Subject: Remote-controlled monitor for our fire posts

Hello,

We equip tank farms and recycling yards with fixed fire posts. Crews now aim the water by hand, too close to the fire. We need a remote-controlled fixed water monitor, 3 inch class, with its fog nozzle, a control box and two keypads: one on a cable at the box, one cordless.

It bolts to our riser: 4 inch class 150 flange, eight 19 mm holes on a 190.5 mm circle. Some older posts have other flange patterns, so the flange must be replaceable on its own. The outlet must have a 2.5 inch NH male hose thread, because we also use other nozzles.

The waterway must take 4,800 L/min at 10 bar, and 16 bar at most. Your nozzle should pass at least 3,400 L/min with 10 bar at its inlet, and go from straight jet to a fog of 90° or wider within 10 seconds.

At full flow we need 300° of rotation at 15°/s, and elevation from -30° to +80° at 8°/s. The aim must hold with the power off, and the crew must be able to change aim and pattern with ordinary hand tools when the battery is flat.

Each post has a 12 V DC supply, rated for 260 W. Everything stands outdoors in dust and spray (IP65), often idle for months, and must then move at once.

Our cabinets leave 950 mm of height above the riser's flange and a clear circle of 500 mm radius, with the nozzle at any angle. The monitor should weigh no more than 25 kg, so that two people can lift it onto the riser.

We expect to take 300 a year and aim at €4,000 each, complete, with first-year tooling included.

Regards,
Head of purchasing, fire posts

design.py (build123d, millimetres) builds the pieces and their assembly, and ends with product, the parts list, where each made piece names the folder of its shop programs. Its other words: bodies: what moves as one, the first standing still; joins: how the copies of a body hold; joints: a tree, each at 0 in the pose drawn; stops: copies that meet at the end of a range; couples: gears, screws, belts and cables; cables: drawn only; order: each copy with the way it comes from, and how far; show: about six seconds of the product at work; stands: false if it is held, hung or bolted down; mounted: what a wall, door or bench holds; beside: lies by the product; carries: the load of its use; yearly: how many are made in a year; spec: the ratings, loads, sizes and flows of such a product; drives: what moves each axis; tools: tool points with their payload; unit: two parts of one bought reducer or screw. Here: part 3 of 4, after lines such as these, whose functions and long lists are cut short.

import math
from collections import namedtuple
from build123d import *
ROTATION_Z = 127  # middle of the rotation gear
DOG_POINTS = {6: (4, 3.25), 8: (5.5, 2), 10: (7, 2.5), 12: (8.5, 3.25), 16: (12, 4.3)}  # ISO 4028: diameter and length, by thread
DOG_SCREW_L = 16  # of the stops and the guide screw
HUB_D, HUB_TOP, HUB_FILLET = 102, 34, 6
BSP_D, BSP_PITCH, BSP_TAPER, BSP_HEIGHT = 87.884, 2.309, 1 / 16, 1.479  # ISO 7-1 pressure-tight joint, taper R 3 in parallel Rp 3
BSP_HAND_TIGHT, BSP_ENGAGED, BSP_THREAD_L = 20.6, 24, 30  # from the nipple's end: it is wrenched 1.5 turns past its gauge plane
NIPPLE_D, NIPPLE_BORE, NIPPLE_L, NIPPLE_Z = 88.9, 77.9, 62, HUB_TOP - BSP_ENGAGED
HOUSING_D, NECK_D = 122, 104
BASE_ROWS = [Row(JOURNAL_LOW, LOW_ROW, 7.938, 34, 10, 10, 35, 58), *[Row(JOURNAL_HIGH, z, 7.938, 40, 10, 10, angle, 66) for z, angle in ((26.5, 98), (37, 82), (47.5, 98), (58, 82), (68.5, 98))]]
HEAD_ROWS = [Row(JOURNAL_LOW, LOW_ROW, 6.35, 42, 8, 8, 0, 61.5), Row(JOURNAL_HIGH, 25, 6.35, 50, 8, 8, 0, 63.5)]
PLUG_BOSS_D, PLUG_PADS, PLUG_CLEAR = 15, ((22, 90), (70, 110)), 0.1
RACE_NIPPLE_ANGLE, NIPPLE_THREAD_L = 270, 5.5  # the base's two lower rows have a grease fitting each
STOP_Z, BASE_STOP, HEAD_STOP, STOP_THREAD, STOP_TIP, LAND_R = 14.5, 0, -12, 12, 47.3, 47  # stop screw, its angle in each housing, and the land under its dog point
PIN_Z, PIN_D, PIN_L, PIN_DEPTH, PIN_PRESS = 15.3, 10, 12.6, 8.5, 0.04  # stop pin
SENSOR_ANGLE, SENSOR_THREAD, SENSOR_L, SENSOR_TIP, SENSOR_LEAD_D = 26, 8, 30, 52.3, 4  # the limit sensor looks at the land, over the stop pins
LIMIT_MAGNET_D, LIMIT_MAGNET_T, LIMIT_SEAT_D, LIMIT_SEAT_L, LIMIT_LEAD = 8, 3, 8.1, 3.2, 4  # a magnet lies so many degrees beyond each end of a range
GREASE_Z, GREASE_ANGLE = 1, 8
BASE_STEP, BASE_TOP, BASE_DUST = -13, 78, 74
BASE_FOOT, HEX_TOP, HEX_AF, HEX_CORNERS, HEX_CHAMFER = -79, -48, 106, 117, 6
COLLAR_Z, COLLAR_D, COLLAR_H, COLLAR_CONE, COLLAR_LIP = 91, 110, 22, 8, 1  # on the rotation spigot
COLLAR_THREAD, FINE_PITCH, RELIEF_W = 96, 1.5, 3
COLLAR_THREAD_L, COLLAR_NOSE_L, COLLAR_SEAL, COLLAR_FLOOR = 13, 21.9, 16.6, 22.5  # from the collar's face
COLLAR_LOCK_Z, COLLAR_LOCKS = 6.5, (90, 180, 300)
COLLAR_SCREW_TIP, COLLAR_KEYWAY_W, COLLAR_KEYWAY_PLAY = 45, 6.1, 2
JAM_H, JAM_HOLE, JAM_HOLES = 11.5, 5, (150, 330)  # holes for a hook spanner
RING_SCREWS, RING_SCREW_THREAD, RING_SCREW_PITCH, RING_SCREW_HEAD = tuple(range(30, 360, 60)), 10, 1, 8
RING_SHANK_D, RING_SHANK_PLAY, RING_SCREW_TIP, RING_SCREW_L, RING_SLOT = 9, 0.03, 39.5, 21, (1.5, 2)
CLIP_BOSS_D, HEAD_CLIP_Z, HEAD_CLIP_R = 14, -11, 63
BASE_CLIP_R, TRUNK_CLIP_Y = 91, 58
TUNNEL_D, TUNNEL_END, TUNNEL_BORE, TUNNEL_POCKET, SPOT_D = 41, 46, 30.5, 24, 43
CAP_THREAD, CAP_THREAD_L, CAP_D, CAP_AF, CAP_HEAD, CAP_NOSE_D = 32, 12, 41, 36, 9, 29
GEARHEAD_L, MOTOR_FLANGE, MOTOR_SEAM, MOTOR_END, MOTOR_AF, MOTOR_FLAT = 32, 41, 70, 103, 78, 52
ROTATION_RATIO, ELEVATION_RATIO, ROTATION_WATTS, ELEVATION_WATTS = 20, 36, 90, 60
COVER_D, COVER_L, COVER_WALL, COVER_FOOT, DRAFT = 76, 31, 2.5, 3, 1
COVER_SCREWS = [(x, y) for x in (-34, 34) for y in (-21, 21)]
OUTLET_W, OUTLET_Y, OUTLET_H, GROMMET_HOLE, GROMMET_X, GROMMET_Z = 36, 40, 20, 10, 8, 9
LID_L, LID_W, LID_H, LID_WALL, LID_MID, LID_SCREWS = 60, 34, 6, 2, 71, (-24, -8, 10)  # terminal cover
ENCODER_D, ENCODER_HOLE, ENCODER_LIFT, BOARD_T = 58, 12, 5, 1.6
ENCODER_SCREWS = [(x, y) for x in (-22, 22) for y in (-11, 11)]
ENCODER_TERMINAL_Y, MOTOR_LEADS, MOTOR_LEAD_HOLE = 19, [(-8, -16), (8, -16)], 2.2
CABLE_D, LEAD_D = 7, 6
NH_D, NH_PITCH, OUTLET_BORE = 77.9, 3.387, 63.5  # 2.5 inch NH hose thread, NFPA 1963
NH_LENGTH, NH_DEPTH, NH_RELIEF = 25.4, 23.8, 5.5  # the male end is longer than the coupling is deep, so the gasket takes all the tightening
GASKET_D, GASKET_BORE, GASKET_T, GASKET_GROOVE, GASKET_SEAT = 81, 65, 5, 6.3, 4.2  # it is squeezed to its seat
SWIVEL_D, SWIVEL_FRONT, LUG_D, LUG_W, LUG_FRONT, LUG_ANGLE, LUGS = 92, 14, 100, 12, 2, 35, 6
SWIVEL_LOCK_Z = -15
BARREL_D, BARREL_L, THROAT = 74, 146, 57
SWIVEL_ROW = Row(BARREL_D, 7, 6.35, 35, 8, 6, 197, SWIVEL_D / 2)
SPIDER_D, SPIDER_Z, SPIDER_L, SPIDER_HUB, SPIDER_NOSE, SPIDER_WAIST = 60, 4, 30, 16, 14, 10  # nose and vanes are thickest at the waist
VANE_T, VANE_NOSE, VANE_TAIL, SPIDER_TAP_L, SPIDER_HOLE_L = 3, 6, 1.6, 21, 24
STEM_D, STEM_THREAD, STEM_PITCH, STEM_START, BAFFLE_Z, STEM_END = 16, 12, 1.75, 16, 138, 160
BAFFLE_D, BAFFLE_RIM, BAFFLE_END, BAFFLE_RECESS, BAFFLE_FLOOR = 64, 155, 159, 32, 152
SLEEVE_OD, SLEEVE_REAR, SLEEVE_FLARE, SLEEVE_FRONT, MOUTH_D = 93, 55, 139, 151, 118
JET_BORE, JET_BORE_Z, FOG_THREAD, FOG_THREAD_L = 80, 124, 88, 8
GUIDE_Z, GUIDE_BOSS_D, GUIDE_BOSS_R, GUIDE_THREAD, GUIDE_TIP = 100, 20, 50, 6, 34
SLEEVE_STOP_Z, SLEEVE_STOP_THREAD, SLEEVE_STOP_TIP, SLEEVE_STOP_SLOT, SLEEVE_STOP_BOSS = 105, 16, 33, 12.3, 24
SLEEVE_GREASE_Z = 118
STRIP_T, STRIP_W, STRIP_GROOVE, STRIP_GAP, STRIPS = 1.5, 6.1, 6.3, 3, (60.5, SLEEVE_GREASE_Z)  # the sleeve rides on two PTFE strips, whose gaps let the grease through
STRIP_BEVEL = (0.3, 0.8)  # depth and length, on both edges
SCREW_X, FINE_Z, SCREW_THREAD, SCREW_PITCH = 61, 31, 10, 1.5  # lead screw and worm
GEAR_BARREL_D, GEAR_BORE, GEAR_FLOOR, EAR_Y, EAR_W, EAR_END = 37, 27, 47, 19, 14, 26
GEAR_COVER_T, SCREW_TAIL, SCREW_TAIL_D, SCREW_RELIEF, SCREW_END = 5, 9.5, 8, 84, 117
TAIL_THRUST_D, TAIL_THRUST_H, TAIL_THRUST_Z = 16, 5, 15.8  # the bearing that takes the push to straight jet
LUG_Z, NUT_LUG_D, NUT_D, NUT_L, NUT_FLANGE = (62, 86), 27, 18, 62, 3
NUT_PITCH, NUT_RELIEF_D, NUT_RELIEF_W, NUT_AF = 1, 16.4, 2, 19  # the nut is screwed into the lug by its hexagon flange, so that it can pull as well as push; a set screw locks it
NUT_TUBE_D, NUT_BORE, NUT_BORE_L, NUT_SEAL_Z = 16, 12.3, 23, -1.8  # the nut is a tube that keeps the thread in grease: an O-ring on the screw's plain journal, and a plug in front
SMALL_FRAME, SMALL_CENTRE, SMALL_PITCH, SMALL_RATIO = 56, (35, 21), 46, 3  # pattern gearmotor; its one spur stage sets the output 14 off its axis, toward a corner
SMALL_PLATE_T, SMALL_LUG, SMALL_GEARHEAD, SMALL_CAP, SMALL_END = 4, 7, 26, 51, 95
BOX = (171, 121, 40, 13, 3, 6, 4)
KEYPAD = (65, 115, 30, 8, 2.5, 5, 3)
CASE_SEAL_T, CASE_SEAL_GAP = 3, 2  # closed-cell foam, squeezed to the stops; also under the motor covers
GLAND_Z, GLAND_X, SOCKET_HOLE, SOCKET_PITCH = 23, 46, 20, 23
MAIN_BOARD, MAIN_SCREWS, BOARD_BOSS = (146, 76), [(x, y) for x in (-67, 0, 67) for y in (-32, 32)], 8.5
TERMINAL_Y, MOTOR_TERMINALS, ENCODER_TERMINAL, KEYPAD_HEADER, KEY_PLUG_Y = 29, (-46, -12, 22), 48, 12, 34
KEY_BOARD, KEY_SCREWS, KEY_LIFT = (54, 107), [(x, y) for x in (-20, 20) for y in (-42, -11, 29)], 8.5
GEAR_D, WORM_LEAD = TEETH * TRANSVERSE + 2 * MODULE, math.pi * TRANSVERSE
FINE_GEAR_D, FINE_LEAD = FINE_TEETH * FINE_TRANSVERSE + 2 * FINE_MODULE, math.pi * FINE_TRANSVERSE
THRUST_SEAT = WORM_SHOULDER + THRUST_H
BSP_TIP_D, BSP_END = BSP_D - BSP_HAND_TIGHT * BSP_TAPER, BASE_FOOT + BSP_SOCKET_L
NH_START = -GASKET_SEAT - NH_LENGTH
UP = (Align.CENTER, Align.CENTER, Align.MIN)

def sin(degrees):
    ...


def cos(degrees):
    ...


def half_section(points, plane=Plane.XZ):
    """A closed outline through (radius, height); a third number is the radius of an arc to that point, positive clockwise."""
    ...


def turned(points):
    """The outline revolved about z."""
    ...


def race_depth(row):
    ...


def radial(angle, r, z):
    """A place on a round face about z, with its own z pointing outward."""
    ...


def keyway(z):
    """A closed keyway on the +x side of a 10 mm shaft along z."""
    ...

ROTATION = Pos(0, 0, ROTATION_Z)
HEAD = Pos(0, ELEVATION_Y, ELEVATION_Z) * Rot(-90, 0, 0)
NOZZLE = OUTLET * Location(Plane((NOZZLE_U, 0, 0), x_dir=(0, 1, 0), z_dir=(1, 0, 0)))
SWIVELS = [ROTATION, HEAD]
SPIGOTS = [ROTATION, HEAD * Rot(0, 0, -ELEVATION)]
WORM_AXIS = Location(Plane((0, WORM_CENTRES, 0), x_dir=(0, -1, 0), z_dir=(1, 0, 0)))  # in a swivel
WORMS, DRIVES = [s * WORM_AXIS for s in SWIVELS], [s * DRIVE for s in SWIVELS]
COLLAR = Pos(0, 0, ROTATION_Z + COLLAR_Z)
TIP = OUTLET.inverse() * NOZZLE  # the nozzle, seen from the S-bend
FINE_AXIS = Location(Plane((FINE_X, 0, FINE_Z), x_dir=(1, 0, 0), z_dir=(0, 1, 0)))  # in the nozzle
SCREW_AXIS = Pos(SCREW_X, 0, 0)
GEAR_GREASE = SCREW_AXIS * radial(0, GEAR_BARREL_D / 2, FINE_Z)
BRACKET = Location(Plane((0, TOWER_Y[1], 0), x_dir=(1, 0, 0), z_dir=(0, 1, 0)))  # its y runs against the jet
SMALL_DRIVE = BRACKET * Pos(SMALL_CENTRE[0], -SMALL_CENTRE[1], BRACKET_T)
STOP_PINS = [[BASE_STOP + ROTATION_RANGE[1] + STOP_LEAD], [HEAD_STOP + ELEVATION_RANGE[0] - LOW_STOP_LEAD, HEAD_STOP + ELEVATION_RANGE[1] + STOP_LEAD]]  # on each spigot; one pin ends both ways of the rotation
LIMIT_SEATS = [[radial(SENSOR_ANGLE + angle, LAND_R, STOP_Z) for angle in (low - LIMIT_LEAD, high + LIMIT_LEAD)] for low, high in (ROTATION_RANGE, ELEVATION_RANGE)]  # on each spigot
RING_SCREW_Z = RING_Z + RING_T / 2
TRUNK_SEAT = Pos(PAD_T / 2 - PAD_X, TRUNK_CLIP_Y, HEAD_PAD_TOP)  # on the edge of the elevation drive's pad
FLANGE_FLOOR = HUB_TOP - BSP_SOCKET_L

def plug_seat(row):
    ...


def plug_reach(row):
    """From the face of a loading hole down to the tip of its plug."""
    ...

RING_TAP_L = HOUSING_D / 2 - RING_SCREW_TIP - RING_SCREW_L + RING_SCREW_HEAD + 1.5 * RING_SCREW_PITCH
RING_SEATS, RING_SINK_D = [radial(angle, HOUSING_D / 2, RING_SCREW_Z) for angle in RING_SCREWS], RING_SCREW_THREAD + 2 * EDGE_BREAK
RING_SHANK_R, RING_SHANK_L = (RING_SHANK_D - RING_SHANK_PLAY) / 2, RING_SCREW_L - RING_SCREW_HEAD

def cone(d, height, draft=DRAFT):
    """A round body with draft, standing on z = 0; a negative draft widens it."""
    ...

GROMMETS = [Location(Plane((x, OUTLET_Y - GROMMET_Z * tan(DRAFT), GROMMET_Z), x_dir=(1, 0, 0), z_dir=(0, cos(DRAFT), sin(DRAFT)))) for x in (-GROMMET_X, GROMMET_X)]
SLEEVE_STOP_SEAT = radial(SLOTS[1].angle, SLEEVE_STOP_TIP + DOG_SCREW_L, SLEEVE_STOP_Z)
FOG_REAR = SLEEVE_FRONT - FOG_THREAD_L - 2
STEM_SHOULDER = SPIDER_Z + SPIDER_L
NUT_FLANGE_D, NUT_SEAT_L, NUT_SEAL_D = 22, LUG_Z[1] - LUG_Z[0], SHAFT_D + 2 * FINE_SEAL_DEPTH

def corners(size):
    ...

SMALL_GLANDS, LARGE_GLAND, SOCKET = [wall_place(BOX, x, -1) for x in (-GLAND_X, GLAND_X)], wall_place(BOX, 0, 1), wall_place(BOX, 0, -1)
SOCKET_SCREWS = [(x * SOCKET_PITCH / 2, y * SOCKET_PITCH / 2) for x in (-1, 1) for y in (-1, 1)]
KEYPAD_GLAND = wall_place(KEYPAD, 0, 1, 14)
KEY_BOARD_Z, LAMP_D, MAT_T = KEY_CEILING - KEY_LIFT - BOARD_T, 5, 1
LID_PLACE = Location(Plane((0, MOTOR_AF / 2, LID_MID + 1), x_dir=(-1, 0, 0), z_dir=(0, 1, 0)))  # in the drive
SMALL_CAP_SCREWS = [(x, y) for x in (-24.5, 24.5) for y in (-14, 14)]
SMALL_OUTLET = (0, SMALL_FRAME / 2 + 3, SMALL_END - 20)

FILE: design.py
def make_guide_strip():
    r, half = BARREL_D / 2, STRIP_W / 2
    side = [(r, half - STRIP_BEVEL[1]), (r + STRIP_BEVEL[0], half), (r + STRIP_T, half)]
    with BuildPart() as strip:
        revolve(half_section([*side, *[(x, -z) for x, z in side[::-1]]]), Axis.Z)
        with Locations((-BARREL_D / 2, 0, 0)):
            Box(4 * STRIP_T, STRIP_GAP, STRIP_W, mode=Mode.SUBTRACT)
    return strip.part


def make_key():
    with BuildPart() as key:
        add(keyway(0))
    return key.part


def hexagon(across, z, height):
    with BuildPart() as prism:
        with BuildSketch(Plane.XY.offset(z)):
            RegularPolygon(across / 2, 6, major_radius=False)
        extrude(amount=height)
    return prism.part


def make_grease_nipple():
    with BuildPart() as nipple:
        revolve(half_section([(1.25, -NIPPLE_THREAD_L), (2.4, -NIPPLE_THREAD_L), (3, 0.6 - NIPPLE_THREAD_L), (3, 3), (2.45, 4.4), (2.45, 5.8), (3.25, 6.8), (3.25, 7.9), (1.6, 10.5), (0, 10.5), (0, 3), (1.25, 3)]), Axis.Z)
        add(hexagon(7, 0, 2.9) - Solid.make_cylinder(1.25, 3))
    return nipple.part


def make_race_nipple():
    """DIN 3405, cupped: its taper thread comes tight before the hexagon seats."""
    with BuildPart() as nipple:
        add(hexagon(7, 0, 3))
        revolve(half_section([(0, -NIPPLE_THREAD_L), (2.4, -NIPPLE_THREAD_L), (3, 0.6 - NIPPLE_THREAD_L), (3, 0), (0, 0)]), Axis.Z)
        revolve(half_section([(0, 2), (1, 1.6, 1.5), (3, 3), (0, 3)]), Axis.Z, mode=Mode.SUBTRACT)
    return nipple.part


def make_nipple_cap():
    return turned([(2.35, 4.6), (4.8, 4.6), (4.8, 9.5), (2.3, 12, -2.5), (0, 12), (0, 10.5), (1.55, 10.5), (3.15, 7.9), (3.15, 6.8), (2.35, 5.8)])


def socket_screw(d, length):
    """ISO 4762."""
    head, key = {4: (7, 3), 5: (8.5, 4)}[d]
    with BuildPart() as screw:
        revolve(half_section([(0, -length), (0.38 * d, -length), (d / 2, 0.12 * d - length), (d / 2, 0), (head / 2, 0), (head / 2, 0.9 * d), (head / 2 - 0.1 * d, d), (0, d)]), Axis.Z)
        add(hexagon(key, 0.45 * d, d), mode=Mode.SUBTRACT)
    return screw.part


def pan_screw(d, length, tip=0.12):
    """ISO 7045, or with a long tip a screw that cuts its own thread."""
    head, high = {2.9: (5.5, 2.4), 3: (5.6, 2.4), 4: (8, 3.1)}[d]
    with BuildPart() as screw:
        revolve(half_section([(0, -length), (d / 2 - min(tip, 0.4) * d, -length), (d / 2, tip * d - length), (d / 2, 0), (head / 2, 0), (head / 2, 0.45 * high), (0.28 * head, high, -0.4 * head), (0, high)]), Axis.Z)
        with Locations((0, 0, high)):
            for angle in (0, 90):
                Box(0.5 * head, 0.12 * head, high, rotation=(0, 0, angle), mode=Mode.SUBTRACT)
    return screw.part


def countersunk_screw(length):
    """ISO 10642, M4."""
    return turned([(0, -length), (1.6, -length), (2, 0.4 - length), (2, -2.48), (4.48, 0), (0, 0)]) - hexagon(2.5, -1.8, 2)


def set_screw(d, length):
    """ISO 4026."""
    edge = min(0.1 * d, 0.6)
    return turned([(0, -length), (d / 2 - edge, -length), (d / 2, edge - length), (d / 2, 0), (0, 0)]) - hexagon(d / 2, -0.4 * min(d, length), d)


def dog_screw(d, length):
    """ISO 4028."""
    r, dog, shoulder = d / 2, DOG_POINTS[d][0] / 2, DOG_POINTS[d][1] - length
    with BuildPart() as screw:
        revolve(half_section([(0, -length), (dog, -length), (dog, shoulder), (r, shoulder + r - dog), (r, 0), (0, 0)]), Axis.Z)
        add(hexagon(r, -0.4 * min(d, length), d), mode=Mode.SUBTRACT)
    return screw.part


def make_limit_sensor():
    r = SENSOR_THREAD / 2
    return turned([(0, 0), (r - 0.5, 0), (r, 0.5), (r, SENSOR_L - 4), (r - 0.8, SENSOR_L - 4), (r - 1.2, SENSOR_L), (0, SENSOR_L)])


def nut(d, across, height):
    return hexagon(across, 0, height) - Solid.make_cylinder(d / 2, height)


def dowel(d, length, edge=0):
    edge = edge or 0.1 * d
    return turned([(0, 0), (d / 2 - edge, 0), (d / 2, edge), (d / 2, length - edge), (d / 2 - edge, length), (0, length)])


def o_ring(bore, cord):
    return Solid.make_torus((bore + cord) / 2, cord / 2)


GROMMET_BACK, TIE_W = -COVER_WALL - 1.5, 3.6


def grommet(bore):
    """For a 10 mm hole in the motor cover; without a bore it is blind."""
    r, back = GROMMET_HOLE / 2, -COVER_WALL
    return turned([(bore / 2, GROMMET_BACK), (r + 1.5, GROMMET_BACK), (r + 1.5, back), (r, back), (r, 0), (r + 2, 0), (r + 1.5, 2.5), (r - 0.5, 4), (bore / 2, 4)])


def cable_tie(cable):
    """Drawn tight round a cable along z, behind a grommet."""
    with BuildPart() as tie:
        Cylinder(cable / 2 + 1.2, TIE_W, align=UP)
        with Locations((0, cable / 2 + 2, 0)):
            Box(4.5, 4, TIE_W, align=UP)
        Cylinder(cable / 2, TIE_W, align=UP, mode=Mode.SUBTRACT)
    return tie.part


def gland(d, across, height, cable):
    """A cable gland on a wall at z = 0, tightened on its cable."""
    with BuildPart() as body:
        revolve(half_section([(cable / 2 + 0.5, -9), (d / 2, -9), (d / 2, 0), (0.45 * across, 0), (0.45 * across, 0.6 * height), (0.48 * across, 0.6 * height), (0.48 * across, 0.72 * height),
                              (cable / 2 + 1, height, -0.45 * across), (cable / 2, height), (cable / 2, 0), (cable / 2 + 0.5, 0)]), Axis.Z)
        for z, high in ((0, 0.22 * height), (0.28 * height, 0.36 * height)):
            add(nut(d, across, high).moved(Pos(0, 0, z)))
    return body.part


def p_clip(d, width, reach, hole, thick=1.2):
    """The cable runs along y above x = 0; the screw at x = reach goes through both legs."""
    with BuildPart() as clip:
        with BuildSketch(Plane.XZ):
            with Locations((0, d / 2 + thick)):
                Circle(d / 2 + thick)
            Rectangle(reach + width / 2, 2 * thick, align=(Align.MIN, Align.MIN))
            with Locations((0, d / 2 + thick)):
                Circle(d / 2, mode=Mode.SUBTRACT)
        extrude(amount=width / 2, both=True)
        fillet(clip.edges().filter_by(Axis.Z).group_by(Axis.X)[-1], 0.4 * width)
        with Locations((reach, 0)):
            Cylinder(hole / 2, 6 * thick, mode=Mode.SUBTRACT)
    return clip.part


def round_plug(d, cable, bore, length=56):
    """A circular cable plug: ribbed coupling ring from z = 0, then its shell and cable clamp."""
    r = d / 2
    with BuildPart() as plug:
        revolve(half_section([(bore / 2, 0), (r, 0), (r, 15), (r - 2.5, 16), (r - 3.5, length - 15), (r - 1.5, length - 14), (r - 1.5, length - 4), (cable / 2 + 2, length), (cable / 2, length),
                              (cable / 2, length - 10), (0, length - 10), (0, 11), (bore / 2, 11)]), Axis.Z)
        with BuildSketch(Plane.XY.offset(2)):
            with PolarLocations(r + 0.4, 12, 15):
                Circle(1.3)
        extrude(amount=11, mode=Mode.SUBTRACT)
    return plug.part

def make_panel_socket():
    with BuildPart() as socket:
        revolve(half_section([(0, -13), (9.5, -13), (9.5, 0), (11, 0), (11, 17), (9, 17), (9, 8), (0, 8)]), Axis.Z)
        with BuildSketch():
            RectangleRounded(SOCKET_PITCH + 7, SOCKET_PITCH + 7, 3)
            with Locations(*SOCKET_SCREWS):
                Circle(3.3 / 2, mode=Mode.SUBTRACT)
        extrude(amount=3)
    return socket.part


NUT_PLATE_T = 3


def make_nut_plate():
    with BuildPart() as plate:
        with BuildSketch():
            RectangleRounded(SOCKET_PITCH + 7, SOCKET_PITCH + 7, 3)
            Circle(SOCKET_HOLE / 2, mode=Mode.SUBTRACT)
            with Locations(*SOCKET_SCREWS):
                Circle(3 / 2, mode=Mode.SUBTRACT)
        extrude(amount=NUT_PLATE_T)
    return plate.part


def make_socket_cap():
    return turned([(0, 0), (13.5, 0), (13.5, 9), (12.5, 10), (3, 10), (3, 12), (0, 12)]) - Solid.make_cylinder(11, 7)


RECEPTACLE_D, RECEPTACLE_L, JOINER_L = 22, 60, 56


def make_receptacle():
    """The end of the monitor's harness: threaded nose below z = 0, moulded shell above."""
    r = RECEPTACLE_D / 2
    return turned([(0, -2), (9, -2), (9, -12), (r, -12), (r, 0), (r + 2, 0), (r + 2, 4), (r, 4), (r, RECEPTACLE_L - 16), (r - 1, RECEPTACLE_L - 12), (0, RECEPTACLE_L - 12)])


def make_lead_connector():
    """An in-line pair, plugged together."""
    half = JOINER_L / 2
    return turned([(LEAD_D / 2, -half), (4.5, -half), (9, 10 - half), (9, -0.6), (8, -0.6), (8, 0.6), (9, 0.6), (9, half - 12), (4.5, half), (LEAD_D / 2, half)])


BRANCH_L, BRANCH_SIDE = 22, Location((2, 0, 13), (0, 150, 0))


def make_trunk_branch():
    """Moulded over the trunk, where the elevation sensor's lead joins it."""
    with BuildPart() as branch:
        revolve(half_section([(0, 0), (4.5, 0), (6, 4), (6, BRANCH_L - 6), (4.5, BRANCH_L), (0, BRANCH_L)]), Axis.Z)
        add(BRANCH_SIDE * cone(8, 12, 3))
        with Locations((0, 0, 0), (0, 0, 2 * BRANCH_L / 3)):
            Cylinder(CABLE_D / 2, BRANCH_L / 3, align=UP, mode=Mode.SUBTRACT)
    return branch.part


def make_ring_terminal():
    with BuildPart() as terminal:
        with BuildSketch():
            Circle(6)
            Rectangle(12, 5, align=(Align.MIN, Align.CENTER))
            Circle(3.2, mode=Mode.SUBTRACT)
        extrude(amount=0.8)
        with Locations((16, 0, 3)):
            Cylinder(3, 12, rotation=(0, 90, 0))
    return terminal.part


CELL_D, CELL_L, CELL_PITCH, CELL_BAY = 10.5, 44.5, 11.5, 10.9


def make_cell_holder():
    with BuildPart() as tray:
        Box(36, 52, 10, align=UP)
        with Locations(*[(k * CELL_PITCH, 0, 1.5 + CELL_BAY / 2) for k in (-1, 0, 1)]):
            Cylinder(CELL_BAY / 2, CELL_L, rotation=(90, 0, 0), mode=Mode.SUBTRACT)
            Box(CELL_D - 0.7, CELL_L, CELL_D, align=UP, mode=Mode.SUBTRACT)
    return tray.part


def make_lamp():
    return turned([(0, 0), (LAMP_D / 2, 0), (LAMP_D / 2, KEY_LIFT + 2.5), (0, KEY_LIFT + 5, -LAMP_D / 2)])


# ---- Where the small parts stand

FLIP = Rot(180, 0, 0)
ROWS = [*[(ROTATION, row) for row in BASE_ROWS], *[(HEAD, row) for row in HEAD_ROWS], (NOZZLE, SWIVEL_ROW)]
BALLS = [[frame * radial(row.plug_angle + k * 360 / row.balls, row.d / 2, row.z) for k in range(row.balls)] for frame, row in ROWS]
PLUGS = [frame * plug_seat(row) * Pos(0, 0, row.plug_length - plug_reach(row)) for frame, row in ROWS]
RACE_NIPPLES = [ROTATION * radial(RACE_NIPPLE_ANGLE, row.d / 2 + race_depth(row) + PLUG_CLEAR + NIPPLE_THREAD_L, row.z) * Rot(0, 0, 30) for row in BASE_ROWS[:2]]
PINS = [s * radial(angle, LAND_R - PIN_DEPTH, PIN_Z) for s, angles in zip(SPIGOTS, STOP_PINS) for angle in angles]
STOP_SCREWS = [s * radial(angle, STOP_TIP + DOG_SCREW_L, STOP_Z) for s, angle in zip(SWIVELS, (BASE_STOP, HEAD_STOP))]
LIMIT_MAGNETS = [s * seat * Pos(0, 0, -LIMIT_SEAT_L) for s, seats in zip(SPIGOTS, LIMIT_SEATS) for seat in seats]
SENSORS = [s * radial(SENSOR_ANGLE, SENSOR_TIP, STOP_Z) for s in SWIVELS]
NIPPLES = [*[s * radial(GREASE_ANGLE, HOUSING_D / 2, GREASE_Z) for s in SWIVELS], NOZZLE * radial(180, SLEEVE_OD / 2, SLEEVE_GREASE_Z), NOZZLE * GEAR_GREASE]
COLLAR_SCREWS = [COLLAR * radial(angle, COLLAR_SCREW_TIP + 10, COLLAR_LOCK_Z) for angle in COLLAR_LOCKS]
RING_PLACES = [SPIGOTS[1] * radial(angle, RING_SCREW_TIP, RING_SCREW_Z) for angle in RING_SCREWS]
SWIVEL_LOCK, GUIDE = NOZZLE * radial(LUG_ANGLE + 60, NH_D / 2 + 10, SWIVEL_LOCK_Z), NOZZLE * radial(180, GUIDE_TIP + DOG_SCREW_L, GUIDE_Z)
NUT_SCREW = NOZZLE * SCREW_AXIS * radial(0, NUT_D / 2 + 4, sum(LUG_Z) / 2)
SCREW = NOZZLE * SCREW_AXIS
THRUSTS = [*[w * place for w in WORMS for place in (Pos(0, 0, -THRUST_SEAT), Pos(0, 0, THRUST_SEAT) * FLIP)], SCREW * Pos(0, 0, GEAR_FLOOR) * FLIP]
TAIL_BEARING = SCREW * Pos(0, 0, TAIL_THRUST_Z)
CLIP_REACH, CLIP_T = 11.5, 1.2
HEAD_CLIP = HEAD * radial(270, HEAD_CLIP_R, HEAD_CLIP_Z) * Rot(0, 0, 90) * Pos(-CLIP_REACH, 0, 0)
BASE_CLIP = ROTATION * radial(90, BASE_CLIP_R, 0) * Rot(0, 0, -90) * Pos(-21, 0, 0)
COVER_Z = MOTOR_END + CASE_SEAL_GAP
OUTLETS = [[d * Pos(0, 0, COVER_Z) * g for g in GROMMETS] for d in DRIVES]
TIES = [place * Pos(0, 0, GROMMET_BACK - TIE_W) for place in (OUTLETS[0][0], *OUTLETS[1])]
TRUNK_CLIP = HEAD * TRUNK_SEAT * Rot(0, 0, 180) * Pos(-CLIP_REACH, 0, 0)
RECEPTACLE = Pos(BASE_CLIP.position.X, BASE_CLIP_R + RECEPTACLE_D / 2 + 1.5, ROTATION_Z - 11)  # high enough for the plug to clear the flange's bolts
JOINER = Location(Plane((-40, 8, 498), z_dir=(60, -6, -13)))  # it hangs in the nozzle's lead, beside the clip
BRANCH = Location(Plane((-59, 38, 379), x_dir=(0, 1, 0), z_dir=(-8, 0, 21)))  # on the trunk, above its clip
BOX_AT, HANDSET_AT, KEYPAD_AT = Location((112, -462, 0), -34), Location((-140, -392, 0), -46), Location((250, -524, 0), -42)
KEYPADS = [KEYPAD_AT, HANDSET_AT]
BOX_LID, KEYPAD_LIDS = BOX_AT * Pos(0, 0, BOX[2] + CASE_SEAL_GAP), [k * Pos(0, 0, KEYPAD[2] + CASE_SEAL_GAP) for k in KEYPADS]
GLANDS = [*[BOX_AT * g for g in SMALL_GLANDS], BOX_AT * LARGE_GLAND, KEYPAD_AT * KEYPAD_GLAND]
KEYPAD_PLUG = BOX_AT * SOCKET * Pos(0, 0, 6)
MAIN_PLUG = Location(Plane((4, -410, 13.5), z_dir=(0.1, 1, 0)))
SOCKET_CAP = Pos(2, -552, 0)
TERMINALS = [Location((-20, -384, 0), -124), Location((-66, -418, 0), -118)]
MAIN_BOARD_Z = BOX[4] + BOARD_BOSS
CELL_HOLDER = HANDSET_AT * Pos(0, -10, KEYPAD[4])


def at(place, x=0, y=0, z=0):
    return [round(v, 3) for v in (place * Pos(x, y, z)).position]


def way(place, x=0, y=0, z=1):
    return [round(v, 5) for v in (place * Pos(x, y, z)).position - place.position]


def copies(piece, first, last=None):
    return [f"{piece}-{k}" for k in range(first, (last or first) + 1)]


def share(piece, k, each):
    """The copies that belong to group k, counted from 0."""
    return copies(piece, k * each + 1, (k + 1) * each)


# ---- Order of assembly

def put(names, place=Location(), travel=40, along=(0, 0, 1), **more):
    return {"put": [names] if isinstance(names, str) else names, "from": way(place, *along), "travel": travel, **more}


def group(name, steps, place, travel, along=(0, 0, 1)):
    return [{"group": name, "steps": steps}, put("@" + name, place, travel, along)]


DOWN = (0, 0, -1)
PLUG_NAMES = [*copies("Large ball plug", 1, 6), *copies("Ball plug", 1, 2), "Coupling ball plug-1"]
BALL_PIECES = [*["Large ball"] * 6, *["Ball"] * 2, "Coupling ball"]


def row_balls(k):
    before = sum(len(BALLS[j]) for j in range(k) if BALL_PIECES[j] == BALL_PIECES[k])
    return copies(BALL_PIECES[k], before + 1, before + len(BALLS[k]))


def feed_balls(k):
    """Each ball drops in at the loading hole and rolls round to its place, the farthest first."""
    frame, row = ROWS[k]
    turns = sorted(((j * 360 / row.balls + 180) % 360 - 180, ball) for j, ball in enumerate(row_balls(k)))
    steps = [put(ball, PLUGS[k], 24, **({"turn": {"at": at(frame), "axis": way(frame), "angle": -angle}} if angle else {})) for angle, ball in sorted(turns, key=lambda t: -abs(t[0]))]
    return [*steps, put(PLUG_NAMES[k], PLUGS[k], 24)]


def thrust_steps(k, place, along):
    parts = [f"Thrust {part}-{k}" for part in ("housing washer", "balls", "shaft washer")]
    return [put(part, place, 100, along) for part in (parts[::-1] if k in (2, 4) else parts)]


AXES = ["Rotation", "Elevation"]


def swivel_steps(k):
    frame, worm, n = SWIVELS[k], WORMS[k], k + 1
    rings = [put(name, frame, 30, DOWN) for name in share("Water seal", k, 2)] + [put(f"Dust seal-{n}", frame, 135, DOWN), put("Stub seal-1", frame, 30) if k else put("Water seal-5", frame, 30)]
    ends = [*[put(f"Stop pin-{j + 1}", PINS[j], 15) for j in ((0,), (1, 2))[k]], *[put(name, place, 10) for name, place in zip(share("Limit magnet", k, 2), LIMIT_MAGNETS[2 * k:])]]
    return [put(f"Worm bush-{2 * k + 1}", worm, 100), *thrust_steps(2 * k + 1, worm, (0, 0, 1)),
            *group(f"{AXES[k]} spigot", [{"put": [f"{AXES[k]} spigot-1"]}, *rings, *ends], frame, 135),
            *[step for j in ((0, 1, 2, 3, 4, 5), (6, 7))[k] for step in feed_balls(j)], put(f"Stop screw-{n}", STOP_SCREWS[k], 25), put(f"Grease nipple-{n}", NIPPLES[k], 15),
            put(f"Limit sensor-{n}", SENSORS[k], 15), put(f"Sensor nut-{n}", SENSORS[k], 25),
            put(f"Worm-{n}", worm, 110, lead=WORM_LEAD, at=at(worm)), *thrust_steps(2 * k + 2, worm, (0, 0, 1)),
            *group(f"{AXES[k]} cap", [{"put": [f"Worm cap-{n}"]}, put(f"Worm bush-{2 * k + 2}", worm, 20, DOWN), put(f"Lip seal-{n}", worm, 15)], worm, 45)]


def drive_steps(k):
    drive, worm, n, axis = DRIVES[k], WORMS[k], k + 1, AXES[k]
    motor = [{"put": [f"{axis} {part}-1" for part in ("gearhead", "gearhead shaft", "motor", "armature")]}, put(f"Key-{2 * k + 2}", worm, 10, (1, 0, 0)),
             put(share("Encoder spacer", k, 4), drive, 20), put(f"Encoder board-{n}", drive, 25), put(share("Encoder screw", k, 4), drive, 20), put(f"Encoder magnet-{n}", drive, 15),
             put(f"Terminal cover-{n}", drive * LID_PLACE, 15), put(share("Terminal screw", k, 3), drive * LID_PLACE, 20)]
    cover = [{"put": [f"Motor cover-{n}"]}, *[put(name, drive * g, 12) for name, g in zip((["Grommet-1", "Blind grommet-1"], ["Grommet-2", "Lead grommet-1"])[k], GROMMETS)],
             *[put(name, drive * g, 8, DOWN) for name, g in zip((["Cable tie-1"], ["Cable tie-2", "Lead tie-1"])[k], GROMMETS)]]
    return [{"put": [f"Key-{2 * k + 1}"], "path": [way(worm, 3, 0, 0), way(worm, 0, 0, -40)]}, put(f"Shaft coupling-{n}", drive, 40), put(f"Motor plate-{n}", drive, 20), put(share("Plate screw", k, 4), drive, 25),
            *group(f"{axis} gearmotor", motor, drive, 40), put(share("Motor screw", k, 4), drive, 120), put(f"Cover seal-{n}", drive, 30),
            *group(f"{axis} cover", cover, drive, 30), put(share("Cover screw", k, 4), drive, 45)]


TOP = NOZZLE * BRACKET
# The lead screw is wound into the sleeve's nut from behind, while no worm locks it yet; the nut is plugged with the sleeve back, so that it traps no grease
NOZZLE_STEPS = [
    {"put": ["Nozzle body-1"]}, put("Spider-1", NOZZLE, 30, DOWN), put("Stem-1", NOZZLE, 160), put("Sleeve seal-1", NOZZLE, 80), put("Sleeve seal-2", NOZZLE, 80),
    put("Small bush-1", TOP, 80), put("Screw bush-1", NOZZLE, 45, DOWN), put("Screw seal-1", NOZZLE, 10),
    *group("sleeve", [{"put": ["Pattern sleeve-1"]}, put("Lead nut-1", NOZZLE, 70, DOWN), put("Nut seal-1", NOZZLE, 8, DOWN), put("Nut screw-1", NUT_SCREW, 10), put("Guide strip-1", NOZZLE, 15, DOWN), put("Guide strip-2", NOZZLE, 45),
                      put("Grease nipple-3", NIPPLES[2], 15), put("Nipple cap-1", NIPPLES[2], 15)], NOZZLE, 115),
    put("Guide screw-1", GUIDE, 25), put("Sleeve stop-1", NOZZLE * SLEEVE_STOP_SEAT, 25), *thrust_steps(5, NOZZLE, DOWN),
    *group("lead screw", [{"put": ["Lead screw-1"]}, put("Pattern wheel-1", NOZZLE, 35, DOWN), put("Wheel pin-1", NOZZLE, 20, (1, 0, 0))], NOZZLE, 115, DOWN), put("Nut plug-1", NOZZLE, 8),
    put("Tail shaft washer-1", NOZZLE, 20, DOWN), put("Tail balls-1", NOZZLE, 20, DOWN),
    *group("gear cover", [{"put": ["Gear cover-1"]}, put("Tail bush-1", NOZZLE, 15), put("Tail housing washer-1", NOZZLE, 10), put("Gear cover seal-1", NOZZLE, 10)], NOZZLE, 25, DOWN),
    put(copies("Gear cover screw", 1, 2), NOZZLE, 25, DOWN), put("Grease nipple-4", NIPPLES[3], 15),
    put("Nozzle coupling-1", NOZZLE, 30, DOWN), *feed_balls(8), put("Coupling gasket-1", NOZZLE, 30, DOWN),
    put("Pattern worm-1", TOP, 95, lead=FINE_LEAD, at=at(NOZZLE * FINE_AXIS)), put("Small lip seal-1", TOP, 25, DOWN),
    *group("bracket", [{"put": ["Drive bracket-1"]}, put("Small bush-2", TOP, 10, DOWN), put("Bracket seal-1", TOP, 5, DOWN), put("Bracket seal-2", TOP, 5)], TOP, 30), put(copies("Bracket screw", 1, 3), TOP, 20),
    put(["Pattern motor-1", "Pattern motor shaft-1"], TOP, 25), put(copies("Pattern motor screw", 1, 4), TOP, 100), put(copies("Motor foot screw", 1, 2), TOP, 20), put(copies("Cap screw", 1, 4), TOP, 55),
    put("Baffle-1", NOZZLE, 30), put("Baffle nut-1", NOZZLE, 20), put("Fog ring-1", NOZZLE, 30)]


def gland_steps(k, body, locknut):
    return [put(body, GLANDS[k], 20), put(locknut, GLANDS[k], 12, DOWN)]


def keypad_steps(k):
    n = k + 1
    board = [{"put": [f"Key board-{n}"]}, put(f"Red lamp-{n}", travel=15), put(f"Green lamp-{n}", travel=15)]
    front = [{"put": [f"Keypad lid-{n}"]}, put(f"Key film-{n}", travel=10), put(f"Key mat-{n}", travel=20, along=DOWN), *group(f"key board {n}", board, Location(), 25, DOWN), put(share("Key board screw", k, 6), travel=15, along=DOWN)]
    inside = [put("Cell holder-1"), put(copies("Cell", 1, 3))] if k else gland_steps(3, "Keypad gland-1", "Keypad gland nut-1")
    return group(f"keypad {n}", [{"put": [("Keypad case-1", "Handset case-1")[k]]}, *inside, put(f"Keypad seal-{n}", travel=10),
                                 *group(f"keypad front {n}", front, Location(), 25), put(share("Keypad screw", k, 4), travel=15)], Location(), 60)


FRONT = BOX_AT * SOCKET
BOX_STEPS = [{"put": ["Control box-1"]}, *gland_steps(0, "Small gland-1", "Small gland nut-1"), *gland_steps(1, "Small gland-2", "Small gland nut-2"), put("Gland stopper-1", GLANDS[1], 30),
             *gland_steps(2, "Large gland-1", "Large gland nut-1"), put("Keypad socket-1", FRONT, 25), put("Nut plate-1", FRONT, 14, DOWN), put(copies("Socket screw", 1, 4), FRONT, 25),
             put("Main board-1", travel=50), put(copies("Main board screw", 1, 6), travel=50), put("Box seal-1", travel=10), put("Box lid-1", travel=20), put(copies("Box screw", 1, 4), travel=20), put("Keypad plug-1", FRONT, 20)]
ORDER = [{"put": ["Inlet flange-1"]}, put("Pipe nipple-1"), put("Base housing-1"), *swivel_steps(0), *[put(f"Race nipple-{k + 1}", place, 15) for k, place in enumerate(RACE_NIPPLES)],
         put("Collar ring-1"), put("C-bend-1"), *[put(f"Collar screw-{k + 1}", place, 15) for k, place in enumerate(COLLAR_SCREWS)],
         *swivel_steps(1), put("S-bend-1", HEAD, 30), *[put(f"Ring screw-{k + 1}", place, 25) for k, place in enumerate(RING_PLACES)], *drive_steps(0), *drive_steps(1),
         *group("nozzle", NOZZLE_STEPS, NOZZLE, 40), put("Coupling lock screw-1", SWIVEL_LOCK, 15),
         *group("receptacle", [{"put": ["Receptacle-1"]}, put("Receptacle clip-1", travel=40)], BASE_CLIP, 30), put("Receptacle screw-1", BASE_CLIP, 25),
         put("Lead clip-1", HEAD_CLIP, 20), put("Clip screw-1", HEAD_CLIP, 20), put("Trunk clip-1", TRUNK_CLIP, 20), put("Clip screw-2", TRUNK_CLIP, 20), put("Lead connector-1"), put("Trunk branch-1", along=(0, 1, 0)),
         *group("control box", BOX_STEPS, Location(), 80), *keypad_steps(0), *keypad_steps(1), put(["Main plug-1", "Socket cap-1", *copies("Ring terminal", 1, 2)])]


# ---- Cables

def lead(d, points, finish="black rubber"):
    """A cable through (body, point); at each point it heads from the one before to the one after."""
    spots = [Vector(*p) for _, p in points]
    heading = lambda k: ((spots[min(k + 1, len(spots) - 1)] - spots[k]).normalized() if k + 1 < len(spots) else Vector()) + ((spots[k] - spots[k - 1]).normalized() if k else Vector())
    return {"d": d, "finish": finish, "through": [[body, list(p), [round(v, 3) for v in heading(k).normalized()]] for k, (body, p) in enumerate(points)]}


def on(body, *points):
    return [(body, p) for p in points]


def coil(x, y, radii, start, turns, z):
    """Points on a flat spiral, eight to a turn; negative turns run clockwise."""
    count = round(abs(turns) * 8)
    rows = [(radii[0] + (radii[1] - radii[0]) * k / count, start + 360 * turns * k / count, z[0] + (z[1] - z[0]) * k / count) for k in range(count + 1)]
    return [[round(x + r * cos(a), 1), round(y + r * sin(a), 1), round(high, 1)] for r, a, high in rows]


def through(place, *depths):
    return [at(place, z=z) for z in depths]


ON_BOARD = MAIN_BOARD_Z + BOARD_T + 6  # mouths of the terminals
ENCODER_Z = MOTOR_END + ENCODER_LIFT
NOZZLE_EXIT = NOZZLE * SMALL_DRIVE * Location(Plane(SMALL_OUTLET, z_dir=(0, 1, 0)))
KEY_UNDER = KEYPAD[2] + CASE_SEAL_GAP + KEY_BOARD_Z
# The trunk hangs free between the receptacle and its clip, 440 long where the rotation's end asks for 360; the nozzle's lead from its clip on, 340 long where the lowest elevation asks for 305.
# The points of these loops, and the in-line connector, are given to the nearer body
CABLES = [
    lead(CABLE_D, on("base", at(RECEPTACLE, 0, 4, RECEPTACLE_L - 12), (31, 116, 184), (56, 136, 182), (70, 146, 144), (52, 140, 98), (0, 122, 80), (-70, 88, 76), (-116, 46, 72), (-152, 4, 56), (-180, -30, 74), (-193, -30, 110), *through(OUTLETS[0][0], 8, -4, -14))),
    lead(CABLE_D, on("base", at(RECEPTACLE, 0, -4, RECEPTACLE_L - 12), (27, 103, 193), (54, 130, 214), (90, 162, 214), (126, 158, 222), (124, 116, 234))
         + on("turret", (62, 62, 277), (15, 46, 311), (-30, 34, 326), *[at(TRUNK_CLIP, 0, y, CABLE_D / 2 + CLIP_T) for y in (-9, 5)], *through(BRANCH, 0, BRANCH_L / 3))),
    lead(CABLE_D, on("turret", *through(BRANCH, 2 * BRANCH_L / 3, BRANCH_L), (-73, 33, 422), (-89, 21, 441), (-124, 2, 442), (-167, -8, 432), *through(OUTLETS[1][0], 6, -4, -14))),
    lead(LEAD_D, on("turret", *through(OUTLETS[1][1], -14, -4, 6), (-170, -22, 438), (-139, -30, 451), (-100, -42, 458), (-56, -56, 461), (-16, -60, 467), (8, -46, 477), *[at(HEAD_CLIP, 0, y, LEAD_D / 2 + CLIP_T) for y in (6, -6)], (6, 0, 486),
                         *through(JOINER, JOINER_L / 2, 0, -JOINER_L / 2), (-79, 16, 532)) + on("outlet", (-29, 20, 621), *through(NOZZLE_EXIT, 30, 0))),
    lead(SENSOR_LEAD_D, on("base", *through(SENSORS[0], SENSOR_L, SENSOR_L + 6), (91, 52, 158), (76, 69, 179), (54, 88, 190), (34, 100, 183), at(RECEPTACLE, 6.5, 0, RECEPTACLE_L - 12))),
    lead(SENSOR_LEAD_D, on("turret", *through(SENSORS[1], SENSOR_L, SENSOR_L + 6), (87, 10, 359), (70, 18, 344), (35, 21, 342), (-10, 26, 342), (-36, 46, 349), *through(BRANCH * BRANCH_SIDE, 24, 12))),
    # The cables end inside the motor covers; their cores on to the encoder boards' terminals are left out
    *[lead(2, on(body, at(d, x, y, MOTOR_END), at(d, x, y, ENCODER_Z)), finish) for body, d in zip(("base", "turret"), DRIVES) for (x, y), finish in zip(MOTOR_LEADS, ("red pvc", "black pvc"))],
    *[lead(3, on("base", at(GLANDS[2], z=-12), at(BOX_AT, x * 0.75, 47, 20), at(BOX_AT, x, TERMINAL_Y + 10, ON_BOARD), at(BOX_AT, x, TERMINAL_Y + 3, ON_BOARD)), "grey pvc") for x in (*MOTOR_TERMINALS, ENCODER_TERMINAL)],
    lead(9, on("base", *through(GLANDS[2], -12, 0, 30), (215, -310, 5), (330, -215, 4.5), *coil(285, -85, (122, 86), 0, 3.625, (4.5, 13.5)), (140, -200, 5), (50, -275, 5), *through(MAIN_PLUG, 85, 56, 46))),
    lead(6, on("base", at(BOX_AT, -GLAND_X, -TERMINAL_Y - 3, ON_BOARD), *through(GLANDS[0], -10, 0, 28), (-30, -560, 3), (-85, -550, 3), *coil(-78, -490, (38, 35), 200, -1, (3, 9)), (-104, -476, 4))),
    lead(2.6, on("base", (-104, -476, 4), (-70, -452, 3), at(TERMINALS[0], 34, 0, 3), at(TERMINALS[0], 22, 0, 3)), "brown pvc"),
    lead(2.6, on("base", (-104, -476, 4), at(TERMINALS[1], 36, 0, 3), at(TERMINALS[1], 22, 0, 3)), "blue pvc"),
    lead(6, on("base", *through(KEYPAD_PLUG, 46, 56, 80), *coil(20, -674, (62, 48), 160, 2.5, (3, 9)), (150, -665, 3), (290, -580, 3), (362, -490, 3), (368, -435, 4), (328, -425, 10), *through(GLANDS[3], 24, 0, -10), at(KEYPAD_AT, 0, KEY_PLUG_Y, KEY_UNDER - 4))),
    lead(1.6, on("base", *[at(BOX_AT, GLAND_X + x, -TERMINAL_Y - y, ON_BOARD) for x, y in ((-2.5, 3), (-2.5, 9), (0, 11.5), (2.5, 9), (2.5, 3))]), "red pvc"),  # link in the stop loop
    lead(4, on("base", at(FRONT, z=-13), at(FRONT, 4, 0, -21), at(BOX_AT, KEYPAD_HEADER, -TERMINAL_Y, ON_BOARD)), "grey pvc"),
    *[lead(1.4, on("base", at(CELL_HOLDER, x, 26, 5), at(CELL_HOLDER, x, 36, 10), at(HANDSET_AT, x, KEY_PLUG_Y, KEY_UNDER - 2)), finish) for x, finish in ((-2, "red pvc"), (2, "black pvc"))],
    lead(1, on("base", at(FRONT, -11.5, 11.5, 5), at(FRONT, -20, 0, 22), at(SOCKET_CAP, z=12)), "steel")]


# ---- The product

def thread(male, d, pitch, a, b, place=Location()):
    return {"male": male, "d": d, "pitch": pitch, "from": at(place, z=a), "to": at(place, z=b)}


def made(name, material, finish, *threads, **more):
    return {name: {"folder": name.lower().replace(" ", "_").replace("-", "_"), "material": material, "finish": finish, **({"threads": list(threads)} if threads else {}), **more}}


def bought(what, material, finish, grams, *threads, **more):
    return {"bought": what, "material": material, "finish": finish, "grams": grams, **({"threads": list(threads)} if threads else {}), **more}


def stainless(what):
    return {"bought": what, "material": "stainless steel 316", "finish": "stainless steel"}


def dog_point(d, length, grams):
    pitch = {6: 1, 8: 1.25, 10: 1.5, 12: 1.75, 16: 2}[d]
    return bought(f"stainless set screw with a dog point, ISO 4028 M{d} x {length}", "stainless steel 316", "stainless steel", grams, thread(True, d, pitch, DOG_POINTS[d][1] - length, 0))


def gearmotor(axis, watts, ratio):
    unit = f"DC motor 12 V {watts} W 3000 rpm, 80 frame, with spur gearbox {ratio}:1, IP65"
    taps = [*[thread(False, 4, 0.7, 0, -9, Pos(x, y, MOTOR_END)) for x, y in COVER_SCREWS], *[thread(False, 3, 0.5, 0, -7, Pos(x, y, MOTOR_END)) for x, y in ENCODER_SCREWS], *[thread(False, 3, 0.5, 0, -8, LID_PLACE * Pos(0, y)) for y in LID_SCREWS]]
    return {f"{axis} gearhead": bought(unit, "aluminium A380", BLACK, 560), f"{axis} gearhead shaft": bought(unit, "steel C45", "bright steel", 60),
            f"{axis} motor": bought(unit, "aluminium A380", BLACK, 1050, *taps), f"{axis} armature": bought(unit, "steel C45", "copper", 560)}


def enclosure(part, size, grams, *threads):
    """A part of a stock enclosure; its supplier cuts the openings."""
    what = f"{part} of a stock IP65 enclosure {size[0]} x {size[1]} x {size[2] + CASE_SEAL_GAP + size[3]}"
    return bought(what, "foam", "#bdb8b2 rubber", grams) if part == "gasket" else bought(what, "ABS", GREY, grams, *threads)


def case_nuts(size):
    return [thread(False, size[6], {3: 0.5, 4: 0.7}[size[6]], 0, -2 * size[6], Pos(x, y, size[2] + CASE_SEAL_GAP)) for x, y in corners(size)]


def glands(name, d, cable, grams):
    unit = f"black nylon dome gland M{d}, with sealing ring and locknut, for a cable of {cable} mm"
    return {name: bought(unit, "PA6", "black plastic", grams, thread(True, d, 1.5, 0, -9)), f"{name} nut": bought(unit, "PA6", "black plastic", grams / 5, thread(False, d, 1.5, 0, 5))}


RED, BLACK, ANODISED, GREY = "#e01410 paint", "#242426 paint", "#1a1a1c anodised", "#d9d3cd plastic"
CAST, WROUGHT, STAINLESS = "aluminium A356", "aluminium 6061-T6", "stainless steel 303"
CAP_TAP = (False, CAP_THREAD, FINE_PITCH, TUNNEL_END, TUNNEL_END - CAP_THREAD_L - 1)
THRUST, SMALL_UNIT = "stainless thrust ball bearing S51101, 12 x 26 x 9", f"DC motor 12 V 30 W 6000 rpm, 56 frame, with single spur gearbox {SMALL_RATIO}:1 and offset hollow shaft, IP65"
SMALL_THRUST = "stainless thrust ball bearing F8-16M, 8 x 16 x 5"
PIECES = {
    **made("Inlet flange", CAST, RED, thread(False, BSP_D, BSP_PITCH, FLANGE_FLOOR, HUB_TOP)),
    **made("Pipe nipple", "stainless steel 304", "#6f6c68 steel", thread(True, BSP_D, BSP_PITCH, 0, BSP_THREAD_L), thread(True, BSP_D, BSP_PITCH, NIPPLE_L - BSP_THREAD_L, NIPPLE_L)),
    **made("Base housing", CAST, RED, thread(False, BSP_D, BSP_PITCH, BASE_FOOT, BSP_END), thread(*CAP_TAP, WORM_AXIS)),
    **made("Rotation spigot", WROUGHT, ANODISED, thread(True, COLLAR_THREAD, FINE_PITCH, BASE_TOP + RELIEF_W, COLLAR_Z + COLLAR_THREAD_L)),
    **made("Collar ring", WROUGHT, ANODISED, thread(False, COLLAR_THREAD, FINE_PITCH, 0, JAM_H)),
    **made("C-bend", CAST, RED, thread(False, COLLAR_THREAD, FINE_PITCH, 0, COLLAR_THREAD_L + 1 - RELIEF_W, COLLAR), thread(*CAP_TAP, WORMS[1])),
    **made("Elevation spigot", WROUGHT, ANODISED, *[thread(False, RING_SCREW_THREAD, RING_SCREW_PITCH, 0, -RING_TAP_L, seat) for seat in RING_SEATS]),
    **made("Ring screw", STAINLESS, "stainless steel", thread(True, RING_SCREW_THREAD, RING_SCREW_PITCH, RING_SHANK_L, RING_SCREW_L)),
    **made("S-bend", CAST, RED, thread(True, NH_D, NH_PITCH, NH_START + NH_RELIEF, -GASKET_SEAT, TIP)),
    **made("Stop pin", STAINLESS, "stainless steel"), **made("Worm", STAINLESS, "stainless steel"), **made("Shaft coupling", STAINLESS, "stainless steel"),
    **made("Worm cap", WROUGHT, ANODISED, thread(True, CAP_THREAD, FINE_PITCH, -CAP_THREAD_L, -RELIEF_W)),
    **made("Motor plate", WROUGHT, ANODISED), **made("Motor cover", "PA6-GF30", "#2c2c2e plastic"), **made("Cover seal", "foam", "black foam"), **made("Encoder board", "FR4", "green"),
    **made("Nozzle coupling", WROUGHT, ANODISED, thread(False, NH_D, NH_PITCH, -NH_DEPTH, -GASKET_GROOVE)), **made("Coupling gasket", "rubber EPDM", "black rubber"),
    **made("Nozzle body", CAST, RED), **made("Pattern sleeve", CAST, RED, thread(False, FOG_THREAD, FINE_PITCH, SLEEVE_FRONT - FOG_THREAD_L, SLEEVE_FRONT), thread(False, NUT_D, NUT_PITCH, *LUG_Z, SCREW_AXIS)),
    **made("Fog ring", WROUGHT, "#5d5a57 anodised", thread(True, FOG_THREAD, FINE_PITCH, FOG_REAR, SLEEVE_FRONT - 2.5)),
    **made("Spider", "stainless steel 316", "stainless steel", thread(False, STEM_THREAD, STEM_PITCH, SPIDER_L - SPIDER_TAP_L, SPIDER_L)),
    **made("Stem", STAINLESS, "stainless steel", thread(True, STEM_THREAD, STEM_PITCH, STEM_START, STEM_SHOULDER - RELIEF_W), thread(True, STEM_THREAD, STEM_PITCH, BAFFLE_Z + RELIEF_W, STEM_END)),
    **made("Baffle", WROUGHT, "#5d5a57 anodised", thread(False, STEM_THREAD, STEM_PITCH, BAFFLE_Z, BAFFLE_FLOOR)),
    **made("Pattern worm", STAINLESS, "stainless steel"), **made("Pattern wheel", "phosphor bronze", "bronze"),
    **made("Lead screw", STAINLESS, "stainless steel", thread(True, SCREW_THREAD, SCREW_PITCH, SCREW_RELIEF + RELIEF_W, SCREW_END)),

    **made("Lead nut", "phosphor bronze", "bronze", thread(False, SCREW_THREAD, SCREW_PITCH, NUT_BORE_L, NUT_L), thread(True, NUT_D, NUT_PITCH, NUT_RELIEF_W, NUT_SEAT_L)),
    **made("Gear cover", WROUGHT, ANODISED), **made("Drive bracket", WROUGHT, RED),
    **made("Main board", "FR4", "green"), **made("Key film", "PET", "#3fa9e6 plastic"), **made("Key mat", "silicone", "white rubber"), **made("Key board", "FR4", "green"),
    "Control box": enclosure("base", BOX, 145, *case_nuts(BOX)), "Box lid": enclosure("lid", BOX, 85), "Box seal": enclosure("gasket", BOX, 1),
    **{name: enclosure("base", KEYPAD, 50, *case_nuts(KEYPAD)) for name in ("Keypad case", "Handset case")}, "Keypad lid": enclosure("lid", KEYPAD, 24), "Keypad seal": enclosure("gasket", KEYPAD, 0.5),
    **gearmotor("Rotation", ROTATION_WATTS, ROTATION_RATIO), **gearmotor("Elevation", ELEVATION_WATTS, ELEVATION_RATIO),
    "Terminal cover": bought("side cover of an 80 frame gearmotor, supplied with it", "PA6-GF30", "#2c2c2e plastic", 8),
    "Pattern motor": bought(SMALL_UNIT, "aluminium A380", BLACK, 720, *[thread(False, 3, 0.5, 0, -8, Pos(x, y, SMALL_CAP)) for x, y in SMALL_CAP_SCREWS]),
    "Pattern motor shaft": bought(SMALL_UNIT, "steel C45", "bright steel", 15),
    **{name: bought(f"polyamide-imide (PAI) bearing ball {row.ball}", "PAI", "#b98a3c plastic", grams) for name, row, grams in (("Ball", HEAD_ROWS[0], 0.19), ("Large ball", BASE_ROWS[0], 0.37), ("Coupling ball", SWIVEL_ROW, 0.19))},
    "Tail housing washer": bought(SMALL_THRUST, "stainless steel 420", "ground steel", 1.5), "Tail balls": bought(SMALL_THRUST, "stainless steel 420", "bright steel", 1.3), "Tail shaft washer": bought(SMALL_THRUST, "stainless steel 420", "ground steel", 1.5),
    "Thrust housing washer": bought(THRUST, "stainless steel 420", "ground steel", 8.1), "Thrust balls": bought(THRUST, "stainless steel 420", "bright steel", 5.5), "Thrust shaft washer": bought(THRUST, "stainless steel 420", "ground steel", 8.4),
    "Worm bush": bought("sintered bronze bush 12 x 18 x 12", "sintered bronze", "bronze", 11), "Screw bush": bought("sintered bronze bush 12 x 18 x 6", "sintered bronze", "bronze", 5.6),
    "Screw seal": bought("rotary shaft seal 12 x 18 x 3, nbr", "rubber NBR", "black rubber", 1),
    "Small bush": bought("PTFE-lined bronze flanged bush 6 x 8 x 7, flange 12 x 1", "phosphor bronze", "bronze", 1.6), "Tail bush": bought("PTFE-lined bronze bush 8 x 10 x 6", "phosphor bronze", "bronze", 1.4),
    "Guide strip": bought("carbon-filled PTFE guide strip 6.1 x 1.5, cut to length", "PTFE", "black plastic", 4.5, flexible=True), "Small lip seal": bought("rotary shaft seal 6 x 16 x 7, type A, nbr", "rubber NBR", "black rubber", 2.4),
    "Stop screw": dog_point(STOP_THREAD, DOG_SCREW_L, 10), "Sleeve stop": dog_point(SLEEVE_STOP_THREAD, DOG_SCREW_L, 18), "Guide screw": dog_point(GUIDE_THREAD, DOG_SCREW_L, 2.4),
    **{name: dog_point(row.plug, row.plug_length, grams) for name, row, grams in (("Ball plug", HEAD_ROWS[0], 1.9), ("Large ball plug", BASE_ROWS[0], 3.7))},
    "Limit sensor": bought("linear Hall sensor M8 x 1 x 30, 5 V ratiometric, 50 mT both ways, IP67, 3-core lead", "stainless steel 303", "stainless steel", 8, thread(True, SENSOR_THREAD, 1, 0, SENSOR_L - 4)),
    "Limit magnet": {"bought": f"MAGNET {LIMIT_MAGNET_D}x{LIMIT_MAGNET_T}"}, "Trunk branch": bought("moulded cable branch, 7 mm through and 4 mm out, IP67", "TPU", "black plastic", 2),
    "Race nipple": bought("cupped grease fitting M6, DIN 3405, yellow zinc", "free-cutting steel 11SMnPb30", "#cfc27a zinc steel", 2, thread(True, 6, 1, -NIPPLE_THREAD_L, 0)),
    "Lip seal": bought("rotary shaft seal 12 x 22 x 7, type A, nbr", "rubber NBR", "black rubber", 4.1), "Key": bought("stainless round-ended key 4 x 4 x 10", "stainless steel 316", "stainless steel", 1.1),
    "Grease nipple": bought("stainless straight grease fitting M6", "stainless steel 303", "stainless steel", 3.1, thread(True, 6, 1, -NIPPLE_THREAD_L, 0)), "Nipple cap": bought("grease nipple cap", "TPE", "yellow plastic", 0.4),
    "Encoder magnet": bought("ferrite ring magnet 20 x 8 x 4, 8 poles", "ferrite", "dark grey", 5), "Encoder spacer": bought("round spacer M3 x 5, bore 3.2, outside 6, nylon", "PA6", "white plastic", 0.1),
    "Grommet": bought("sleeved rubber grommet for a 10 mm hole, cable 7", "rubber EPDM", "black rubber", 0.7), "Lead grommet": bought("sleeved rubber grommet for a 10 mm hole, cable 6", "rubber EPDM", "black rubber", 0.8),
    **{name: bought("nylon cable tie 3.6 mm", "PA6", "black plastic", 0.2) for name in ("Cable tie", "Lead tie")}, "Blind grommet": bought("blind rubber grommet for a 10 mm hole", "rubber EPDM", "black rubber", 1),
    "Lead clip": bought("nylon P-clip 6 mm, 10 wide, M4", "PA6", "white plastic", 0.7, flexible=True), "Trunk clip": bought("nylon P-clip 7 mm, 8 wide, M4", "PA6", "black plastic", 0.6, flexible=True),
    "Receptacle clip": bought("nylon P-clip 22 mm, 12 wide, M5", "PA6", "black plastic", 2.5, flexible=True),
    "Receptacle": bought("circular in-line receptacle, 4 poles of 23 A and 10 of 7.5 A, IP67", "PA6-GF30", "black plastic", 40), "Main plug": bought("circular cable plug, 4 poles of 23 A and 10 of 7.5 A, IP67", "PA6-GF30", "black plastic", 40),
    "Lead connector": bought("in-line connector pair, 2 poles, 10 A, IP67", "PA6", "black plastic", 18),
    "Keypad socket": bought("circular flange socket with gasket, 4 poles, 5 A, IP67", "PA6-GF30", "black plastic", 15, thread(True, 22, 1, 3, 17)), "Keypad plug": bought("circular cable plug, 4 poles, 5 A, IP67", "PA6-GF30", "black plastic", 30, thread(False, 22, 1, 0, 11)),
    "Nut plate": bought("nut plate 4 x M3 for a square-flange connector, 23 centres", "aluminium 6061-T6", "aluminium", 4.4, *[thread(False, 3, 0.5, 0, NUT_PLATE_T, Pos(x, y)) for x, y in SOCKET_SCREWS]),
    "Socket cap": bought("dust cap on a cord, for a circular socket", "PA6", "black plastic", 5), "Ring terminal": bought("crimp ring terminal M6, 2.5 mm2", "copper", "tin", 1.5),
    **glands("Small gland", 16, "4.5 to 10", 6), **glands("Large gland", 20, "7 to 13", 10), **glands("Keypad gland", 12, "3.5 to 7", 4), "Gland stopper": bought("sealing pin 6 mm for a cable gland", "PA6", "black plastic", 0.7),
    "Cell holder": bought("battery holder 3 x AAA, 52 x 36, leads, 4.5 V, self-adhesive", "ABS", "black plastic", 8), "Cell": {"bought": "CELL AAA"},
    "Red lamp": bought("LED 5 mm red on a 5 mm spacer, 2 V 10 mA", "PC", "red plastic", 0.3), "Green lamp": bought("LED 5 mm green on a 5 mm spacer, 2 V 10 mA", "PC", "green plastic", 0.3),
    **{name: {"bought": f"ORING {size}", "material": "rubber NBR"} for name, size in (("Water seal", "80x3"), ("Dust seal", "100x2"), ("Stub seal", "89x2"), ("Sleeve seal", "71x2"), ("Gear cover seal", "24x1.5"), ("Bracket seal", "17x1.5"), ("Nut seal", "12x1.5"))},
    **{name: stainless(what) for name, what in {
        "Coupling ball plug": "ISO4026 M8x6", "Collar screw": "ISO4026 M6x10", "Sensor nut": "ISO4035 M8x1",
        "Plate screw": "ISO4762 M5x16", "Motor screw": "ISO4762 M5x50", "Cover screw": "ISO7045 M4x12", "Terminal screw": "ISO7045 M3x12", "Encoder screw": "ISO7045 M3x12",
        "Coupling lock screw": "ISO4026 M6x10", "Nut plug": "ISO4026 M10x6", "Nut screw": "ISO4026 M4x4", "Baffle nut": "ISO4035 M12", "Wheel pin": "ISO2338 3x14", "Gear cover screw": "ISO4762 M4x12",
        "Bracket screw": "ISO10642 M4x14", "Pattern motor screw": "ISO4762 M4x12", "Motor foot screw": "ISO4762 M4x10", "Cap screw": "ISO7045 M3x6", "Clip screw": "ISO7045 M4x8", "Receptacle screw": "ISO4762 M5x10",
        "Box screw": "ISO7045 M4x12", "Keypad screw": "ISO7045 M3x8", "Socket screw": "ISO7045 M3x10", "Main board screw": "TAPPING 2.9x9.5", "Key board screw": "TAPPING 2.9x9.5"}.items()}}


def worm_body(k):
    return [f"Worm-{k + 1}", f"Shaft coupling-{k + 1}", f"{AXES[k]} gearhead shaft-1", *share("Key", k, 2), *share("Thrust shaft washer", k, 2)]
